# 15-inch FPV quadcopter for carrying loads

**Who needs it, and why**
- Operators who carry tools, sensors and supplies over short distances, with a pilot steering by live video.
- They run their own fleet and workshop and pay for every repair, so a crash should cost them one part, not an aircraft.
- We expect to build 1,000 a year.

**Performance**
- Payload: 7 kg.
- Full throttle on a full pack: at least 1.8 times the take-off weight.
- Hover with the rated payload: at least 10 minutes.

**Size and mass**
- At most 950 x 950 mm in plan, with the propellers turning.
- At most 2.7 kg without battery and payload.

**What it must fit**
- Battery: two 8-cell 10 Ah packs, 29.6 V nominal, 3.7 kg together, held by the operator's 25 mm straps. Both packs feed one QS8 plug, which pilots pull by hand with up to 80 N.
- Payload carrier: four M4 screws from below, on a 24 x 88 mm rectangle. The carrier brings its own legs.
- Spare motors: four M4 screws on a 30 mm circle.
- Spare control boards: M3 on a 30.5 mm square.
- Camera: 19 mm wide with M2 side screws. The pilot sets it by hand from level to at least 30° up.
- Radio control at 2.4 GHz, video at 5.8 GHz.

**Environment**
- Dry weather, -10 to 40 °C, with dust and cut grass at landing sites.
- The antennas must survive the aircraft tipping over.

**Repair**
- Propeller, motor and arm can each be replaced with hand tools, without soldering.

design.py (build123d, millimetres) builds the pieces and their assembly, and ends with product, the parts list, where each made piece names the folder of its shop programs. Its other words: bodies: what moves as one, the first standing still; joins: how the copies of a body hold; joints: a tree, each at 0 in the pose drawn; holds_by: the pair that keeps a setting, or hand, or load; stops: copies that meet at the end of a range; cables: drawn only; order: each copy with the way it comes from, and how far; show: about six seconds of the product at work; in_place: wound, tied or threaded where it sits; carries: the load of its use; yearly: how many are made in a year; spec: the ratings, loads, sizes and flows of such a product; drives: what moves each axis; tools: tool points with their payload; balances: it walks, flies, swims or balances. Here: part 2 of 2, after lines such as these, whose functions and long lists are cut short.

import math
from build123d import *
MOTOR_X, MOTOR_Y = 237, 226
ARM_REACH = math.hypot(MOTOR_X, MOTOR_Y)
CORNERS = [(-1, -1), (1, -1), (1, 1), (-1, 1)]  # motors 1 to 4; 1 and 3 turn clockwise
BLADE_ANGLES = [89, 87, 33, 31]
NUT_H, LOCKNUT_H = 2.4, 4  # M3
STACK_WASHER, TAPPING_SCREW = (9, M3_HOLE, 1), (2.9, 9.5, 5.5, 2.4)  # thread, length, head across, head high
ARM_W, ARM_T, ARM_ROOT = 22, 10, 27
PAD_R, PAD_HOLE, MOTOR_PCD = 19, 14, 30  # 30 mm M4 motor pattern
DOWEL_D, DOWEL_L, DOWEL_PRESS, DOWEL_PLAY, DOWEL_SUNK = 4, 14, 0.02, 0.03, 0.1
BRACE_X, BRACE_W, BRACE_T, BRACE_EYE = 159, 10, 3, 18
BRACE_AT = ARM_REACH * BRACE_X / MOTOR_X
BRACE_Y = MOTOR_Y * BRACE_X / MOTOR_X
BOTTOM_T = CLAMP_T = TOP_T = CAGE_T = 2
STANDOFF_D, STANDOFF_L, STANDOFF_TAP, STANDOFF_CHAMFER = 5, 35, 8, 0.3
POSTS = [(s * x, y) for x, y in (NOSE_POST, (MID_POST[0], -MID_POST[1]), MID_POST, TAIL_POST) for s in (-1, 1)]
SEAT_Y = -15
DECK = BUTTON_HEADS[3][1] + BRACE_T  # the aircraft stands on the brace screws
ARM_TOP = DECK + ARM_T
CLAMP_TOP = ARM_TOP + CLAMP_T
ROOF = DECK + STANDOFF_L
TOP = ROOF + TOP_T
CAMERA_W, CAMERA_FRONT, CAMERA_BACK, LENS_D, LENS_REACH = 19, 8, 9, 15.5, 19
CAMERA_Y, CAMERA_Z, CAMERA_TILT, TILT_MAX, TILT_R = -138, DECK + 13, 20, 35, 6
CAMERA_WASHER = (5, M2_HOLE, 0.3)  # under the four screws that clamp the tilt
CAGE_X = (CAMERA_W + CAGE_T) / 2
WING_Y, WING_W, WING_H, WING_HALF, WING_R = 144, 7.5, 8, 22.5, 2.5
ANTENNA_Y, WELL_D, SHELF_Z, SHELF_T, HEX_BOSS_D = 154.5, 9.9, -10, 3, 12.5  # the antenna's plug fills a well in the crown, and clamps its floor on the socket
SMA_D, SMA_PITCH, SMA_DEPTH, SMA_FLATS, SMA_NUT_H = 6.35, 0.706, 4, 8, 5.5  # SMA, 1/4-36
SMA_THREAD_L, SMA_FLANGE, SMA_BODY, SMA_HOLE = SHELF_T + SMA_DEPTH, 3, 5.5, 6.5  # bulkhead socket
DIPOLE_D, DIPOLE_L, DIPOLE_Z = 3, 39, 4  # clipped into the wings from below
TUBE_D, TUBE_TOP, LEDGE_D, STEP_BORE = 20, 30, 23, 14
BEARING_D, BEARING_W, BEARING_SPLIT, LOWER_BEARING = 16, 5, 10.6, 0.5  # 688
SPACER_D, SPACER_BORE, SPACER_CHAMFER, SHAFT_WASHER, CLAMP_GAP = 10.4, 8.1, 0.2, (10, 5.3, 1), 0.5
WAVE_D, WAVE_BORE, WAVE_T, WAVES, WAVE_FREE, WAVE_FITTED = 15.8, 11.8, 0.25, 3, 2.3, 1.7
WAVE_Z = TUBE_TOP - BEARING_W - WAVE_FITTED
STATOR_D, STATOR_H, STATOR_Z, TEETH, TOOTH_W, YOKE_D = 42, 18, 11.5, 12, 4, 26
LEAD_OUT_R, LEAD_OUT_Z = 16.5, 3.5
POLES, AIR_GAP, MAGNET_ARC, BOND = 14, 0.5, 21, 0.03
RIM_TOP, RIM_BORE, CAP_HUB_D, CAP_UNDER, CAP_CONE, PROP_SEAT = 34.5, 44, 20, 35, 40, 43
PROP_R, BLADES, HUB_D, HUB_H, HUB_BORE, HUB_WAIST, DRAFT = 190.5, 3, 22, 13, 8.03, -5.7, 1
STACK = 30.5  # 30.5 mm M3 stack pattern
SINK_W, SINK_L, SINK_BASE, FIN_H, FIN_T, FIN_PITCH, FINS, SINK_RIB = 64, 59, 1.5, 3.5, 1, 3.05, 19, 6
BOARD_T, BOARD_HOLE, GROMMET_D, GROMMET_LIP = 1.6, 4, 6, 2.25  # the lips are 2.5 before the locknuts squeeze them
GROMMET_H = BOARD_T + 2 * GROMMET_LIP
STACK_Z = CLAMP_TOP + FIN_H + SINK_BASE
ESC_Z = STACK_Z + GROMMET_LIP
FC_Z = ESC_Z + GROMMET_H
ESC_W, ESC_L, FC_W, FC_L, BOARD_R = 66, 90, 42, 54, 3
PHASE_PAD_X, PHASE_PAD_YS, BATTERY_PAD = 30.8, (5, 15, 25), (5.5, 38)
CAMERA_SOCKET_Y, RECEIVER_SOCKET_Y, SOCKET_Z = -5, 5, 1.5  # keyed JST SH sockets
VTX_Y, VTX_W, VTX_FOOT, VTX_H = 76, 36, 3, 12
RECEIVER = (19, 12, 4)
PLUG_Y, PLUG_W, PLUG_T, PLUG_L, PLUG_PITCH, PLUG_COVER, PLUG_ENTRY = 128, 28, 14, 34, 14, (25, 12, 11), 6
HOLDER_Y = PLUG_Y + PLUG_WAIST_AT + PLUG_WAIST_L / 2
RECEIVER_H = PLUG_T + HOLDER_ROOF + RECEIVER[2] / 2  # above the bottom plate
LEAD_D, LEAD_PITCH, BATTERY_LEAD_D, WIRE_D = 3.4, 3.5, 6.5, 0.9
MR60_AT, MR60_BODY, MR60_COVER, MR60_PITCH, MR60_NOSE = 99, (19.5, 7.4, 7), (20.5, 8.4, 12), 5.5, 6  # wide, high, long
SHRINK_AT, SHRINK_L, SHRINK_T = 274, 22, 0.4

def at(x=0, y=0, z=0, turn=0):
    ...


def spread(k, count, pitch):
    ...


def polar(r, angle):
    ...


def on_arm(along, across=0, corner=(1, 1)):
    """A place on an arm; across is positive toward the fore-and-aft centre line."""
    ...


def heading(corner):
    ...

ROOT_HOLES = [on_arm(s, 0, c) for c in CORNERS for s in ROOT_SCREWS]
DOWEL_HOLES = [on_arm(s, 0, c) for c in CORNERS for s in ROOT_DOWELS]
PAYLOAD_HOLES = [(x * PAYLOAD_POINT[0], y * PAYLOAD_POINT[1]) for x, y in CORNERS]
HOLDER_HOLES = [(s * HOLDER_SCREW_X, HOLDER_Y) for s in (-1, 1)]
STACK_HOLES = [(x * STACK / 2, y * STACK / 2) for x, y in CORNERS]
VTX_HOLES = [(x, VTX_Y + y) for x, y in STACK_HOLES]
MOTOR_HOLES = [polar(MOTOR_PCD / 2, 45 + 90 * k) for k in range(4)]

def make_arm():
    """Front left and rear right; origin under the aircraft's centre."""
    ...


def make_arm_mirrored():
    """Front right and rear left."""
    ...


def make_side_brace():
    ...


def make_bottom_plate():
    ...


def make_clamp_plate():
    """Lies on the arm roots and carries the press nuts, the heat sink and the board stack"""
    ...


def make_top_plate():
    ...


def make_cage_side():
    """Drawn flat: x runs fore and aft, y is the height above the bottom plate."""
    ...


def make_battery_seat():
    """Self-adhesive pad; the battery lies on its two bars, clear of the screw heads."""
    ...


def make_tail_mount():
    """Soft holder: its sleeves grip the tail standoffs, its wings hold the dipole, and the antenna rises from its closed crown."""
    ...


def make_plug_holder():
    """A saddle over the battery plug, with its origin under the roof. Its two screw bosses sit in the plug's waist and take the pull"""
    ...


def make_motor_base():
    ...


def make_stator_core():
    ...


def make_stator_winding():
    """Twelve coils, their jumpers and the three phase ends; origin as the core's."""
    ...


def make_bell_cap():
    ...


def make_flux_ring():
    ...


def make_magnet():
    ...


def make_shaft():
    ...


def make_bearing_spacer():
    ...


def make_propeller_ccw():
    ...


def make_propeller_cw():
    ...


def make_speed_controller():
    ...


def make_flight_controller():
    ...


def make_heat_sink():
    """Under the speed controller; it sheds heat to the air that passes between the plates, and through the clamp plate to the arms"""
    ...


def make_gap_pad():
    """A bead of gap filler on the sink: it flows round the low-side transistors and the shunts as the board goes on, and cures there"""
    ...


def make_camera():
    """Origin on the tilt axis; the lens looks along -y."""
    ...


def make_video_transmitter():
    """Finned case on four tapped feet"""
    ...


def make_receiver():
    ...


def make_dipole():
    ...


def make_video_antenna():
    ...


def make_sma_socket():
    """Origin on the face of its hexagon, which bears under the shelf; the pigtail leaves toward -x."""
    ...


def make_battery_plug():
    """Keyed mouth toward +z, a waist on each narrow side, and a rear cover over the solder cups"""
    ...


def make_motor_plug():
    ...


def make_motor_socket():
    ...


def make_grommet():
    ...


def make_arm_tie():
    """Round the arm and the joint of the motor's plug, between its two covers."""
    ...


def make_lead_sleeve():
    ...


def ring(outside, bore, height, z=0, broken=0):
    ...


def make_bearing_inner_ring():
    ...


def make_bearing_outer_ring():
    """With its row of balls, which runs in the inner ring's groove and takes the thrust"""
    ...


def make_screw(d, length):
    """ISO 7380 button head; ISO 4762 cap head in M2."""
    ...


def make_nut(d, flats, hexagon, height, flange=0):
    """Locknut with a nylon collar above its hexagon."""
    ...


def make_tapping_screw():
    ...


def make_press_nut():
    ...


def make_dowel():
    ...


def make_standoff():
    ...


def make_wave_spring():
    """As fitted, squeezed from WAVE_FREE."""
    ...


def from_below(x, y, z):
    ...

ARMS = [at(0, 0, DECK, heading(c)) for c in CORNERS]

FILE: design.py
STATORS = [at(c[0] * MOTOR_X, c[1] * MOTOR_Y, ARM_TOP, heading(c)) for c in CORNERS]
ROTORS = [at(c[0] * MOTOR_X, c[1] * MOTOR_Y, ARM_TOP, a) for c, a in zip(CORNERS, BLADE_ANGLES)]
BRACE_HOLES = [(x * BRACE_X, y * BRACE_Y) for x, y in CORNERS]
BEARING_ZS = (LOWER_BEARING, TUBE_TOP - BEARING_W)
CAMERA = Location((0, CAMERA_Y, CAMERA_Z), (-CAMERA_TILT, 0, 0))
CAMERA_SEATS = [CAMERA * Location((s * (CAGE_X + CAGE_T / 2), y, 0), (0, s * 90, 0)) for s in (-1, 1) for y in (0, TILT_R)]
SMA = at(0, ANTENNA_Y, ROOF + SHELF_Z)
UNDER = DECK - BOTTOM_T

if __name__ == "__main__":
    arm, arm_mirrored, brace, cage_side, standoff = make_arm(), make_arm_mirrored(), make_side_brace(), make_cage_side(), make_standoff()
    base, core, winding = make_motor_base(), make_stator_core(), make_stator_winding()
    cap, flux_ring, magnet, shaft = make_bell_cap(), make_flux_ring(), make_magnet(), make_shaft()
    spacer, wave_spring = make_bearing_spacer(), make_wave_spring()
    inner_ring, outer_ring = make_bearing_inner_ring(), make_bearing_outer_ring()
    washer, prop_nut = ring(*SHAFT_WASHER), make_nut(8, 13, 6.5, 9.4, 17.9)
    prop_cw, prop_ccw = make_propeller_cw(), make_propeller_ccw()
    m2x5, m3x8, m3x18, m3x25 = make_screw(2, 5), make_screw(3, 8), make_screw(3, 18), make_screw(3, 25)
    m4x16, m5x10, tapping_screw, stack_washer = make_screw(4, 16), make_screw(5, 10), make_tapping_screw(), ring(*STACK_WASHER)
    locknut, press_nut, dowel, grommet, gap_pad = make_nut(3, 5.5, NUT_H, LOCKNUT_H), make_press_nut(), make_dowel(), make_grommet(), make_gap_pad()
    motor_plug, motor_socket, arm_tie = make_motor_plug(), make_motor_socket(), make_arm_tie()
    sleeve, camera_washer = make_lead_sleeve(), ring(*CAMERA_WASHER)
    assembly = Compound(children=[
        at(z=UNDER) * make_bottom_plate(),  # Bottom plate-1
        *[place * arm for place in ARMS[0::2]],  # Arm
        *[place * arm_mirrored for place in ARMS[1::2]],  # Arm mirrored
        *[at(x, y, CLAMP_TOP - DOWEL_SUNK - DOWEL_L) * dowel for x, y in DOWEL_HOLES],  # Root dowel
        at(z=ARM_TOP) * make_clamp_plate(),  # Clamp plate-1
        *[at(x, y, CLAMP_TOP) * press_nut for x, y in ROOT_HOLES],  # Press nut
        *[at(x, y, DECK) * press_nut for x, y in PAYLOAD_HOLES],  # Payload nut
        *[from_below(x, y, UNDER) * m4x16 for x, y in ROOT_HOLES],  # Root screw
        *[at(s * BRACE_X, 0, DECK - BRACE_T, 90) * brace for s in (-1, 1)],  # Side brace
        *[from_below(x, y, DECK - BRACE_T) * m3x18 for x, y in BRACE_HOLES],  # Brace screw
        *[at(x, y, ARM_TOP) * locknut for x, y in BRACE_HOLES],  # Brace nut
        *[at(x, y, DECK) * standoff for x, y in POSTS],  # Standoff
        *[from_below(x, y, UNDER) * m3x8 for x, y in POSTS + VTX_HOLES],  # Plate screw
        *[at(x, y, TOP) * m3x8 for x, y in POSTS],  # Plate screw
        at(z=ROOF) * make_top_plate(),  # Top plate-1
        at(0, SEAT_Y, TOP) * make_battery_seat(),  # Battery seat-1
        *[Plane.YZ.location * at(0, DECK, s * CAGE_X - CAGE_T / 2) * cage_side for s in (-1, 1)],  # Cage side
        CAMERA * make_camera(),  # Camera-1
        *[place * camera_washer for place in CAMERA_SEATS],  # Camera washer
        *[place * at(z=CAMERA_WASHER[2]) * m2x5 for place in CAMERA_SEATS],  # Camera screw
        at(z=ROOF) * make_tail_mount(),  # Tail mount-1
        SMA * make_sma_socket(),  # SMA socket-1
        SMA * at(z=SHELF_T) * make_video_antenna(),  # Video antenna-1
        at(0, WING_Y, ROOF + DIPOLE_Z) * make_dipole(),  # Dipole-1
        *[place * base for place in STATORS],  # Motor base
        *[place * from_below(x, y, -ARM_T) * m4x16 for place in STATORS for x, y in MOTOR_HOLES],  # Motor screw
        *[place * at(z=STATOR_Z) * core for place in STATORS],  # Stator core
        *[place * at(z=STATOR_Z) * winding for place in STATORS],  # Stator winding
        *[place * at(z=z) * outer_ring for place in STATORS for z in BEARING_ZS],  # Bearing outer ring
        *[place * at(z=z) * inner_ring for place in ROTORS for z in BEARING_ZS],  # Bearing inner ring
        *[place * shaft for place in ROTORS],  # Shaft
        *[place * cap for place in ROTORS],  # Bell cap
        *[place * flux_ring for place in ROTORS],  # Flux ring
        *[place * at(turn=360 * k / POLES) * magnet for place in ROTORS for k in range(POLES)],  # Magnet
        *[place * spacer for place in ROTORS],  # Bearing spacer
        *[place * at(z=WAVE_Z) * wave_spring for place in STATORS],  # Wave spring
        *[place * from_below(0, 0, LOWER_BEARING) * washer for place in ROTORS],  # Shaft washer
        *[place * from_below(0, 0, LOWER_BEARING - SHAFT_WASHER[2]) * m5x10 for place in ROTORS],  # Shaft screw
        *[place * at(z=PROP_SEAT + HUB_H / 2) * prop_cw for place in ROTORS[0::2]],  # Propeller CW
        *[place * at(z=PROP_SEAT + HUB_H / 2) * prop_ccw for place in ROTORS[1::2]],  # Propeller CCW
        *[place * at(z=PROP_SEAT + HUB_H) * prop_nut for place in ROTORS],  # Propeller nut
        *[from_below(x, y, ARM_TOP) * stack_washer for x, y in STACK_HOLES],  # Stack washer
        *[from_below(x, y, ARM_TOP - STACK_WASHER[2]) * m3x25 for x, y in STACK_HOLES],  # Stack screw
        *[at(x, y, STACK_Z + 2 * GROMMET_H) * locknut for x, y in STACK_HOLES],  # Stack nut
        *[at(x, y, STACK_Z + k * GROMMET_H) * grommet for k in (0, 1) for x, y in STACK_HOLES],  # Grommet
        at(z=ESC_Z) * make_speed_controller(),  # Speed controller-1
        at(z=FC_Z) * make_flight_controller(),  # Flight controller-1
        at(z=CLAMP_TOP) * make_heat_sink(),  # Heat sink-1
        *[at(0, 0, STACK_Z, turn) * gap_pad for turn in (0, 180)],  # Gap pad
        at(0, VTX_Y, DECK) * make_video_transmitter(),  # Video transmitter-1
        at(0, HOLDER_Y, DECK + RECEIVER_H) * make_receiver(),  # Receiver-1
        Location((0, PLUG_Y, DECK + PLUG_T / 2), (-90, 0, 0)) * make_battery_plug(),  # Battery plug-1
        at(0, HOLDER_Y, DECK + PLUG_T) * make_plug_holder(),  # Plug holder-1
        *[from_below(x, y, UNDER) * tapping_screw for x, y in HOLDER_HOLES],  # Holder screw
        *[place * at(SHRINK_AT, 0, ARM_T) * sleeve for place in ARMS],  # Lead sleeve
        *[place * at(MR60_AT, 0, ARM_T) * motor_plug for place in ARMS],  # Motor plug
        *[place * at(MR60_AT, 0, ARM_T) * motor_socket for place in ARMS],  # Motor socket
        *[place * at(MR60_AT, 0, 0, turn) * arm_tie for place, turn in zip(ARMS, (180, 0, 0, 180))],  # Arm tie
    ])


# ======================================================================== Wiring
def cable(d, finish, points, bodies=()):
    """A lead through points; at each it runs midway between the directions of the steps before and after it."""
    through = []
    for k, point in enumerate(points):
        before, after = Vector(points[max(k - 1, 0)]), Vector(points[min(k + 1, len(points) - 1)])
        here = Vector(point)
        way = sum((step.normalized() for step in (here - before, after - here) if step.length), Vector()).normalized()
        through.append([bodies[k] if k < len(bodies) else "frame", [round(v, 2) for v in here], [round(v, 3) for v in way]])
    return {"d": d, "finish": finish, "through": through}


MR60_L, MR60_Z = MR60_BODY[2] + MR60_COVER[2], MR60_COVER[1] / 2
ESC_TOP, FC_WIRES = ESC_Z + BOARD_T, FC_Z + BOARD_T + SOCKET_Z


def over_deck(*points):
    """Points whose heights count from the bottom plate."""
    return [(x, y, DECK + height) for x, y, height in points]


def along_arm(corner, phase, run):
    return [(*on_arm(s, (phase - 1) * pitch, corner), ARM_TOP + z) for s, pitch, z in run]


def motor_lead(corner, phase):
    """From a phase end, through the sleeve and over the brace nut to the motor's plug."""
    sleeved, bow, end = LEAD_PITCH / 2 + SHRINK_T, LOCKNUT_H + LEAD_D / 2 + 2, MR60_AT + MR60_L
    run = [(ARM_REACH - LEAD_OUT_R - 1, LEAD_OUT_Z), (SHRINK_AT + SHRINK_L + 4, sleeved), (SHRINK_AT + SHRINK_L, sleeved), (SHRINK_AT, sleeved),
           (BRACE_AT + 36, sleeved + 0.3), (BRACE_AT, bow), (BRACE_AT - 40, sleeved + 0.3), (end + 28, sleeved)]
    return cable(LEAD_D, "black rubber", along_arm(corner, phase, [(s, LEAD_PITCH, z) for s, z in run] + [(end + s, MR60_PITCH, MR60_Z) for s in (4, 0, -5)]))


def phase_lead(corner, phase):
    """From the motor's socket, over the press nuts and round the speed controller's corner to its pad."""
    end, on_pad = MR60_AT - MR60_L, ESC_TOP + LEAD_D / 2
    run = [(end + 5, MR60_PITCH, MR60_Z), (end, MR60_PITCH, MR60_Z), (end - 12, MR60_PITCH, 7)]
    bend = [[(45.5, 35, ESC_TOP), (42, 22, on_pad), (37, 11, on_pad)], [(41.6, 39, ESC_TOP - 0.5), (38.5, 28, on_pad), (35, 20, on_pad)],
            [(38, 42.5, ESC_TOP - 0.7), (35.2, 35, on_pad - 0.3), (33.2, 29.5, on_pad)]][phase]
    return cable(LEAD_D, "black rubber", along_arm(corner, phase, run) + [(corner[0] * x, corner[1] * y, z) for x, y, z in (*bend, (PHASE_PAD_X, PHASE_PAD_YS[phase], on_pad))])


def battery_lead(side, finish):
    """From its pad, over the transmitter and into the plug's rear cover."""
    (x, y), z, pin, entry = BATTERY_PAD, ESC_TOP + BATTERY_LEAD_D / 2, PLUG_PITCH / 2, PLUG_Y - PLUG_COVER[2]
    run = over_deck((x + 0.5, 72, 22), (pin, 93, 16.5), (pin, 104, 10.5), (pin, entry - 2, PLUG_T / 2 + 0.2), (pin, entry + PLUG_ENTRY, PLUG_T / 2))
    return cable(BATTERY_LEAD_D, finish, [(side * u, v, w) for u, v, w in ((x, y, z), (x, y + 12, z), *run)])


def harness_wire(k):
    x, low = spread(k, 8, 1), ESC_TOP + SOCKET_Z
    turn = [(x, -ESC_L / 2 - 2 - y, (low + FC_WIRES) / 2 + z) for y, z in (polar(GROMMET_H / 2, angle) for angle in range(-90, 91, 30))]
    return cable(0.8, "black rubber" if k else "red rubber", [(x, -ESC_L / 2 + 1, low), *turn, (x, -FC_L / 2 + 1, FC_WIRES)])


def camera_wire(k, finish):
    s, y = spread(k, 3, 1.3), CAMERA_SOCKET_Y - spread(k, 3, 1)
    socket = [(CAMERA * at(s, CAMERA_BACK + y, 3)).position for y in (2, 4.5)]
    slack = over_deck((-7, -118.5 + s, 10), (-15, -118.5 + s, 9.5), (-23.5, -116 + s, 7), (-27.5 + s, -106, 7), (-28 + s, -95, 12.5), (-25 + s, -80, 21.5), (-16 + s, -62, 29),
                      (-8 + s, -48, 31.5), (-7 + s, -34, 31.5), (-14 + s, -25 + s, 31.5), (-24 + s, -20 + s, 30))
    return cable(WIRE_D, finish, [*socket, *slack, (-27.5 + s, -11, FC_WIRES), (-23.5, y, FC_WIRES), (-FC_W / 2 + 1, y, FC_WIRES)], ["camera", "camera"])


def receiver_wire(k, finish):
    s, y, front = -spread(k, 4, 1), RECEIVER_SOCKET_Y - spread(k, 4, 1), HOLDER_Y - RECEIVER[1] / 2
    run = over_deck((-23.5 + s, 21 - s, 30.5), (-13 + s, 25.5 - s, 31.5), (-7 + s, 34, 31.5), (-5 + s, 52, 31.5), (s, 80, 28), (s, 108, 23), (s, front - 6, RECEIVER_H + 0.3), (s, front, RECEIVER_H))
    return cable(WIRE_D, finish, [(-FC_W / 2 + 1, y, FC_WIRES), (-23.5, y, FC_WIRES), (-28 + s, 11.5, FC_WIRES + 0.5), *run])


def transmitter_wire(k, finish):
    s, height = -spread(k, 5, 1), VTX_FOOT + 3
    run = over_deck((3 + s, 43, 29.5), (11 + s, 49.5, 28), (15 + s, 50, 19), (11 + s, 47.5 + s, 11.5), (4 + s, 48 + s, height + 1.5), (s, 53, height), (s, VTX_Y - VTX_W / 2 - 2, height))
    return cable(WIRE_D, finish, [(s, FC_L / 2 - 1, FC_WIRES), (s, FC_L / 2 + 5, FC_WIRES), *run])


# Rails: battery, 8 cells, 29.6 V (33.6 V full), 70 A in a hover at 13 kg, 110 A at rated torque and 240 A in bursts, through the plug and two
#   8 AWG leads to the speed controller, where eight hybrid polymer capacitors (1,200 uF, 32 A of ripple against 28 A at rated torque) and a
#   suppressor diode lie across it; 29.6 V, 0.6 A on through the harness to the flight controller. Its two converters, each good for 65 V, give
#   15 V, 1 A for the video transmitter (0.8 A) and 5 V, 1 A for camera and receiver; USB joins the 5 V behind a second diode, so that it
#   feeds nothing back; 3.3 V for the processors and sensors.
# Motors 1 to 4: channels 1 to 4 of the speed controller (80 A in bursts), three 14 AWG leads and an MR60 plug each. Their position comes from
#   back-EMF and they are braked electrically. Each channel reads its three shunts, the battery's voltage and a thermistor: it limits at 60 A, and
#   its comparator opens the bridge at 100 A. The eight-way harness brings the commands, and takes back telemetry and the total current.
# Heat: at 4 x 35 A the transistors (1.3 mOhm hot) lose 13 W, the shunts 5 W, switching and copper 9 W. Gap pads (0.3 K/W), heat sink and frame
#   (1 K/W together) and the board's own faces (2.5 K/W) make 0.9 K/W: 24 K of rise, and 64 K if the 60 A peak (71 W) were held.
# Gyro, accelerometer and barometer are on the flight controller. Camera: three wires. Receiver: four wires and a coaxial lead
#   to the dipole. Video transmitter: five wires and a coaxial lead to the SMA socket. Each set of wires ends in a keyed JST SH plug
#   that fits no other socket.
# Stop: the radio's arming switch or a lost signal cuts all four channels; the plug isolates. As on all such aircraft there is no fuse,
#   which would drop it; the flight controller watches voltage and current, and the pilot brings the battery and its straps.
WIRE_COLOURS = ["#d8481c rubber", "black rubber", "yellow rubber", "white rubber", "green rubber"]  # from pin 1 of each socket: supply, ground, then the signals
PIGTAIL_H = STANDOFF_L + SHELF_Z - SMA_FLANGE - SMA_BODY / 2
CABLES = [
    *[lead(corner, phase) for lead in (motor_lead, phase_lead) for corner in CORNERS for phase in range(3)],
    battery_lead(-1, "red rubber"), battery_lead(1, "black rubber"),
    *[harness_wire(k) for k in range(8)],
    *[camera_wire(k, finish) for k, finish in enumerate(WIRE_COLOURS[:3])],
    *[receiver_wire(k, finish) for k, finish in enumerate(WIRE_COLOURS[:4])],
    *[transmitter_wire(k, finish) for k, finish in enumerate(WIRE_COLOURS)],
    cable(1.8, "black rubber", over_deck((0, VTX_Y + VTX_W / 2 + 3, VTX_FOOT + 3), (0, 103, 7.5), (-1, 109, 13), (-5, 117, 17.5), (-11, 127, PIGTAIL_H), (-17, 139, PIGTAIL_H),
                                         (-17.5, 149, PIGTAIL_H), (-12, ANTENNA_Y - 0.5, PIGTAIL_H), (-7, ANTENNA_Y, PIGTAIL_H))),
    cable(1.1, "black rubber", over_deck((RECEIVER[0] / 2, WING_Y, RECEIVER_H), (13, WING_Y, RECEIVER_H + 0.5), (16, WING_Y, 23), (12, WING_Y, 27.5), (4, WING_Y, 29), (0, WING_Y, 33.5),
                                         (0, WING_Y, STANDOFF_L + DIPOLE_Z - DIPOLE_D / 2))),
]


# ======================================================================== Product
def copies(name, first, last=None):
    return [f"{name}-{k}" for k in range(first, (last or first) + 1)]


def of_motor(name, n, each=1):
    return copies(name, (n - 1) * each + 1, n * each)


def propeller(n):
    return f"Propeller {'CW' if n % 2 else 'CCW'}-{(n + 1) // 2}"


def arm_copy(n):
    return f"{'Arm' if n % 2 else 'Arm mirrored'}-{(n + 1) // 2}"


def rotor_copies(n):
    singles = ("Shaft", "Bell cap", "Flux ring", "Bearing spacer", "Shaft washer", "Shaft screw", "Propeller nut")
    return [f"{name}-{n}" for name in singles] + of_motor("Bearing inner ring", n, 2) + of_motor("Magnet", n, POLES) + [propeller(n)]


def motor_joins(n):
    return [[f"Stator core-{n}", f"Motor base-{n}", "glue"],
            # Each is pressed against a shoulder, wet with retaining compound because the motor runs hot
            [f"Shaft-{n}", f"Bell cap-{n}", "press"], [f"Bell cap-{n}", f"Flux ring-{n}", "press"],
            [f"Bearing outer ring-{2 * n - 1}", f"Motor base-{n}", "press"],
            *[[copy, f"Flux ring-{n}", "glue"] for copy in of_motor("Magnet", n, POLES)],
            *[[copy, arm_copy(n), "press"] for copy in of_motor("Root dowel", n, 2)],
            *[[f"Arm tie-{n}", copy, "tie"] for copy in (arm_copy(n), f"Motor plug-{n}", f"Motor socket-{n}")]]


def thread_locks():
    """Medium thread lock on every screw that has no locknut."""
    posts = copies("Standoff", 1, 8)
    pairs = [*zip(copies("Root screw", 1, 8), copies("Press nut", 1, 8)), *[(copy, "Heat sink-1") for copy in copies("Stack screw", 1, 4)],
             *zip(copies("Plate screw", 1, 20), posts + ["Video transmitter-1"] * 4 + posts), *zip(copies("Shaft screw", 1, 4), copies("Shaft", 1, 4)),
             *[(copy, f"Motor base-{n}") for n in MOTORS for copy in of_motor("Motor screw", n, 4)],
             *[(copy, "Camera-1") for copy in copies("Camera screw", 1, 4)]]  # a nylon patch, so that they can be slackened to set the tilt
    return [[screw, thread, "glue"] for screw, thread in pairs]


UP, DOWN = [0, 0, 1], [0, 0, -1]


def put(names, way=UP, travel=50):
    return {"put": [names] if isinstance(names, str) else names, "from": way, "travel": travel}


def group(name, first, *steps):
    return {"group": name, "steps": [{"put": [first]}, *steps]}


def motor_steps(n):
    """The finished bell is spun and balanced to G6.3, with epoxy putty on the flux ring below the magnets and inside the cap"""
    bearing = lambda k: [f"Bearing outer ring-{k}", f"Bearing inner ring-{k}"]
    return [group(f"bell {n}", f"Bell cap-{n}", put(f"Shaft-{n}", DOWN), put(f"Flux ring-{n}", DOWN), put(of_motor("Magnet", n, POLES), DOWN)),
            group(f"motor {n}", f"Motor base-{n}", put(bearing(2 * n - 1), DOWN), put([f"Stator core-{n}", f"Stator winding-{n}"]), put([f"Bearing spacer-{n}", f"Wave spring-{n}"]),
                  put(bearing(2 * n)), put(f"@bell {n}"), put(f"Shaft washer-{n}", DOWN), put(f"Shaft screw-{n}", DOWN)),
            put(f"@motor {n}"), put(of_motor("Motor screw", n, 4), DOWN)]


def arm_steps(n):
    return [group(f"arm {n}", arm_copy(n), put(of_motor("Root dowel", n, 2), DOWN)), put(f"@arm {n}")]


def plug_steps(n):
    outward = [*on_arm(1, 0, CORNERS[n - 1]), 0]
    return [group(f"plug {n}", f"Motor socket-{n}", put(f"Motor plug-{n}", outward)), put(f"@plug {n}", UP, 20)]


def female(d, pitch, start, end):
    return {"male": False, "d": d, "pitch": pitch, "from": list(start), "to": list(end)}


def made(folder, material, finish, **more):
    return {"folder": folder, "material": material, "finish": finish, **more}


def bought(name, material, finish, grams, **more):
    return {"bought": name, "material": material, "finish": finish, "grams": grams, **more}


MOTORS = (1, 2, 3, 4)
PLATE_ALLOY, FRAME_BLACK = "aluminium 6061-T6", "#2b2c2f anodised"
ALLOY, ANODISED, BLACK_STEEL = "aluminium 7075-T6", "#1d1d20 anodised", "blackened steel"
STATOR = "wound stator 4218, 12 slots, 350 KV, 29.6 V 60 A, for a brushless motor"
THRUST, PAYLOAD_KG, BATTERY_N = 64, 7, 36  # N a rotor at full throttle, 9,500 rpm; rated load; two 8-cell 10 Ah packs
PAYLOAD_N, UNPLUG_N = 137, 80  # the rated load at the 2 g of full throttle; the pull of two 8 mm contacts

product = {
    "name": "15-inch FPV quadcopter",
    "yearly": 1000,
    "pieces": {
        "Arm": made("arm", ALLOY, FRAME_BLACK),
        "Arm mirrored": made("arm_mirrored", ALLOY, FRAME_BLACK),
        "Side brace": made("side_brace", PLATE_ALLOY, FRAME_BLACK),
        "Bottom plate": made("bottom_plate", ALLOY, FRAME_BLACK),
        "Clamp plate": made("clamp_plate", ALLOY, FRAME_BLACK),
        "Top plate": made("top_plate", PLATE_ALLOY, FRAME_BLACK),
        "Cage side": made("cage_side", PLATE_ALLOY, FRAME_BLACK),
        "Plug holder": made("plug_holder", "PA6", "black plastic"),
        "Heat sink": made("heat_sink", "aluminium 6063-T6", ANODISED, threads=[female(3, 0.5, (x, y, 0), (x, y, FIN_H + SINK_BASE)) for x, y in STACK_HOLES]),
        "Bearing spacer": made("bearing_spacer", ALLOY, "aluminium"),
        "Battery seat": made("battery_seat", "rubber CR", "black rubber"),
        "Tail mount": made("tail_mount", "TPU", "black plastic"),
        "Motor base": made("motor_base", ALLOY, ANODISED),
        "Bell cap": made("bell_cap", ALLOY, ANODISED),
        "Flux ring": made("flux_ring", "structural steel S355", "#1d1d20 paint"),
        "Shaft": made("shaft", "alloy steel 42CrMo4", BLACK_STEEL),
        "Propeller CW": made("propeller_cw", "PA6-GF30", "#303136 plastic"),
        "Propeller CCW": made("propeller_ccw", "PA6-GF30", "#303136 plastic"),
        "Speed controller": made("speed_controller", "FR4", "black plastic"),
        "Flight controller": made("flight_controller", "FR4", "black plastic"),
        "Stator core": bought(STATOR, "electrical steel M270-35A", "dark grey paint", 85),
        "Stator winding": bought(STATOR, "copper", "copper", 45),
        "Magnet": bought("arc magnet N45SH 18 x 8 x 2", "neodymium", "nickel", 2.2),
        "Bearing outer ring": {"bought": "BEARING 688"},
        "Bearing inner ring": {"bought": "BEARING 688"},
        "Wave spring": bought(f"wave spring washer for a 16 mm bearing bore, free height {WAVE_FREE}, 65 N/mm", "spring steel", BLACK_STEEL, 0.2, flexible=True),
        "Standoff": bought("round aluminium standoff M3 x 35, 5 mm across", ALLOY, ANODISED, 1.7,
                           threads=[female(3, 0.5, (0, 0, z), (0, 0, abs(z - STANDOFF_TAP))) for z in (0, STANDOFF_L)]),
        "Gap pad": bought("two-part thermal gap filler 6 W/mK, 0.9 ml, cures in place", "silicone", "grey rubber", 3),
        "Stack washer": bought("thick washer DIN 7349 M3", "steel", "zinc steel", 0.4),
        "Propeller nut": bought("flange locknut DIN 6926 M8", "steel", BLACK_STEEL, 7, threads=[female(8, 1.25, (0, 0, 0), (0, 0, 9.4))]),
        **{name: {"bought": size} for name, size in {"Press nut": "CLINCH M4", "Payload nut": "CLINCH M4", "Root dowel": "ISO2338 4x14", "Shaft washer": "ISO7089 M5"}.items()},
        **{name: {"bought": size, "finish": BLACK_STEEL} for name, size in {
            "Root screw": "ISO7380 M4x16", "Motor screw": "ISO7380 M4x16", "Shaft screw": "ISO7380 M5x10", "Brace screw": "ISO7380 M3x18",
            "Plate screw": "ISO7380 M3x8", "Stack screw": "ISO7380 M3x25", "Camera screw": "ISO4762 M2x5", "Camera washer": "ISO7089 M2",
            "Brace nut": "ISO10511 M3", "Stack nut": "ISO10511 M3", "Holder screw": "TAPPING 2.9x9.5"}.items()},
        "Grommet": bought("silicone damping grommet M3 x 6.6", "silicone", "yellow rubber", 0.1),
        "Camera": bought("FPV camera 19 mm, 1500 TVL, 5 V 0.6 W, with brass M2 inserts", "ABS", "black plastic", 9,
                         threads=[female(2, 0.4, (s * CAMERA_W / 2, y, 0), (s * (CAMERA_W / 2 - 4), y, 0)) for s in (-1, 1) for y in (0, TILT_R)]),
        "Video transmitter": bought("video transmitter 5.8 GHz 3 W, 7 to 36 V, 12 W drawn", "aluminium 6061-T6", ANODISED, 22,
                                    threads=[female(3, 0.5, (x, y, 0), (x, y, 7)) for x, y in STACK_HOLES]),
        "Video antenna": bought("video antenna 5.8 GHz RHCP 140 mm, SMA", "ABS", "black plastic", 13, threads=[female(SMA_D, SMA_PITCH, (0, 0, 0), (0, 0, SMA_DEPTH))]),
        "SMA socket": bought("right-angle SMA bulkhead socket on an MMCX pigtail", "brass C360", "brass", 4,
                             threads=[{**female(SMA_D, SMA_PITCH, (0, 0, 0), (0, 0, SMA_THREAD_L)), "male": True}]),
        "Receiver": bought("radio receiver 2.4 GHz, 5 V 0.5 W, in heat-shrink", "PVC", "black plastic", 1.5),
        "Dipole": bought("mini T antenna 2.4 GHz", "PVC", "black plastic", 1),
        "Battery plug": bought("QS8-S anti-spark battery plug with rear cover, 150 A, 300 A in bursts", "PA6", "black plastic", 22),
        "Lead sleeve": bought("heat-shrink sleeve 10 mm", "LDPE", "black plastic", 0.3),
        "Motor plug": bought("MR60-M three-pole motor plug with rear cover, 60 A", "PA6", "#3a3b3f plastic", 3),
        "Motor socket": bought("MR60-F three-pole motor socket with rear cover, 60 A", "PA6", "#3a3b3f plastic", 3),
        "Arm tie": bought("cable tie 3.6 x 150", "PA6", "black plastic", 0.5),
    },
    "bodies": {"frame": ["Bottom plate-1"], **{f"rotor {n}": rotor_copies(n) for n in MOTORS}, "camera": ["Camera-1", *copies("Camera screw", 1, 4), *copies("Camera washer", 1, 4)]},
    "joins": [
        *[join for n in MOTORS for join in motor_joins(n)],
        *thread_locks(),
        *[[copy, "Clamp plate-1", "press"] for copy in copies("Press nut", 1, 8)],
        *[[copy, "Bottom plate-1", "press"] for copy in copies("Payload nut", 1, 4)],
        *[[copy, "Speed controller-1", "snap"] for copy in copies("Grommet", 1, 4)],
        *[[copy, "Flight controller-1", "snap"] for copy in copies("Grommet", 5, 8)],  # soft lips, pushed through the holes
        *[[copy, "Tail mount-1", "press"] for copy in copies("Standoff", 7, 8)],
        ["Dipole-1", "Tail mount-1", "clamp"],
        ["Battery seat-1", "Top plate-1", "glue"], ["Receiver-1", "Plug holder-1", "glue"],  # adhesive tape
        *[[copy, "Heat sink-1", "glue"] for copy in copies("Gap pad", 1, 2)],  # the filler clings as it cures
    ],

    "joints": [
        *[{"name": f"motor {n}", "type": "hinge", "on": "frame", "moves": f"rotor {n}", "at": [x * MOTOR_X, y * MOTOR_Y, ARM_TOP + STATOR_Z], "axis": DOWN if n % 2 else UP}
          for n, (x, y) in zip(MOTORS, CORNERS)],
        {"name": "camera tilt", "type": "hinge", "on": "frame", "moves": "camera", "at": [0, CAMERA_Y, CAMERA_Z], "axis": [-1, 0, 0],
         "range": [-CAMERA_TILT, TILT_MAX - CAMERA_TILT], "holds_by": ["Camera-1", "Cage side-1"]},
    ],
    "stops": [{"joint": "camera tilt", "at": end, "between": ["Camera screw-2", "Cage side-1"]} for end in (-CAMERA_TILT, TILT_MAX - CAMERA_TILT)],
    # 350 rpm/V is 0.027 N m/A: 35 A rated, 60 A peak, and 10,400 rpm unloaded at 29.6 V
    "drives": [{"joint": f"motor {n}", "by": [f"Stator core-{n}", f"Flux ring-{n}"], "rated": 0.95, "peak": 1.6, "speed": 62400} for n in MOTORS],
    "tools": [{"on": "Bottom plate-1", "at": [0, 0, UNDER], "payload_kg": PAYLOAD_KG}],  # on the four payload nuts
    "balances": True,  # it flies
    "carries": [{"on": ["Battery seat-1"], "newtons": BATTERY_N}, {"on": copies("Payload nut", 1, 4), "newtons": PAYLOAD_N}],
    "cables": CABLES,
    "order": [
        {"put": ["Bottom plate-1"]}, put(copies("Payload nut", 1, 4)), *[step for n in MOTORS for step in arm_steps(n)],
        group("clamp", "Clamp plate-1", put(copies("Press nut", 1, 8)), put("Heat sink-1"), put(copies("Stack washer", 1, 4), DOWN), put(copies("Stack screw", 1, 4), DOWN)),
        put("@clamp"), put(copies("Root screw", 1, 8), DOWN),
        put(copies("Side brace", 1, 2), DOWN), put(copies("Brace screw", 1, 4), DOWN), put(copies("Brace nut", 1, 4)),
        *[step for n in MOTORS for step in motor_steps(n)],
        put("Video transmitter-1"), put(copies("Plate screw", 9, 12), DOWN),
        # On the bench, the battery leads and the motor sockets' leads are soldered to the speed controller, and the battery leads to the plug
        {"put": copies("Gap pad", 1, 2), "in_place": "poured"}, group("power", "Speed controller-1", put(copies("Grommet", 1, 4))), put("@power"),
        put("Battery plug-1"), put("Plug holder-1"), put(copies("Holder screw", 1, 2), DOWN), put("Receiver-1"),
        group("control", "Flight controller-1", put(copies("Grommet", 5, 8))), put("@control"), put(copies("Stack nut", 1, 4)),
        put(copies("Lead sleeve", 1, 4)), *[step for n in MOTORS for step in plug_steps(n)], {"put": copies("Arm tie", 1, 4), "in_place": "tied"},
        group("cage", "Camera-1", put("Cage side-1", [-1, 0, 0]), put("Cage side-2", [1, 0, 0]),
              *[put(copies(name, k, k + 1), [side, 0, 0]) for k, side in ((1, -1), (3, 1)) for name in ("Camera washer", "Camera screw")]), put("@cage"),
        put(copies("Standoff", 1, 8)), put(copies("Plate screw", 1, 8), DOWN),
        group("tail", "Tail mount-1", put("Dipole-1", DOWN), put("SMA socket-1", DOWN), put("Video antenna-1")), put("@tail"),
        group("lid", "Top plate-1", put("Battery seat-1")), put("@lid"), put(copies("Plate screw", 13, 20)),
        # Each propeller is balanced on a mandrel first, by scraping under the heavy blade
        put([propeller(n) for n in MOTORS]), put(copies("Propeller nut", 1, 4)),
    ],
    "show": [
        {"move": {"camera tilt": -CAMERA_TILT}, "seconds": 0.7},
        {"move": {"camera tilt": TILT_MAX - CAMERA_TILT}, "seconds": 0.8},
        {"move": {f"motor {n}": 360 for n in MOTORS}, "seconds": 1.5, "steady": True},
        {"move": {f"motor {n}": 2520 for n in MOTORS}, "seconds": 3, "steady": True},
    ],
    "spec": {
        "grams": 2130,
        "volts": 29.6,
        "mates": [["Clamp plate-1", f"holes {STACK}"], ["Arm-1", f"PCD {MOTOR_PCD}"]],
        "loads": [{"on": f"Propeller nut-{n}", "newtons": THRUST, "way": UP} for n in (2, 3)]  # front and rear; the left side is their mirror image
        + [{"on": "Battery plug-1", "newtons": UNPLUG_N, "way": [0, 1, 0]}],
    },
}
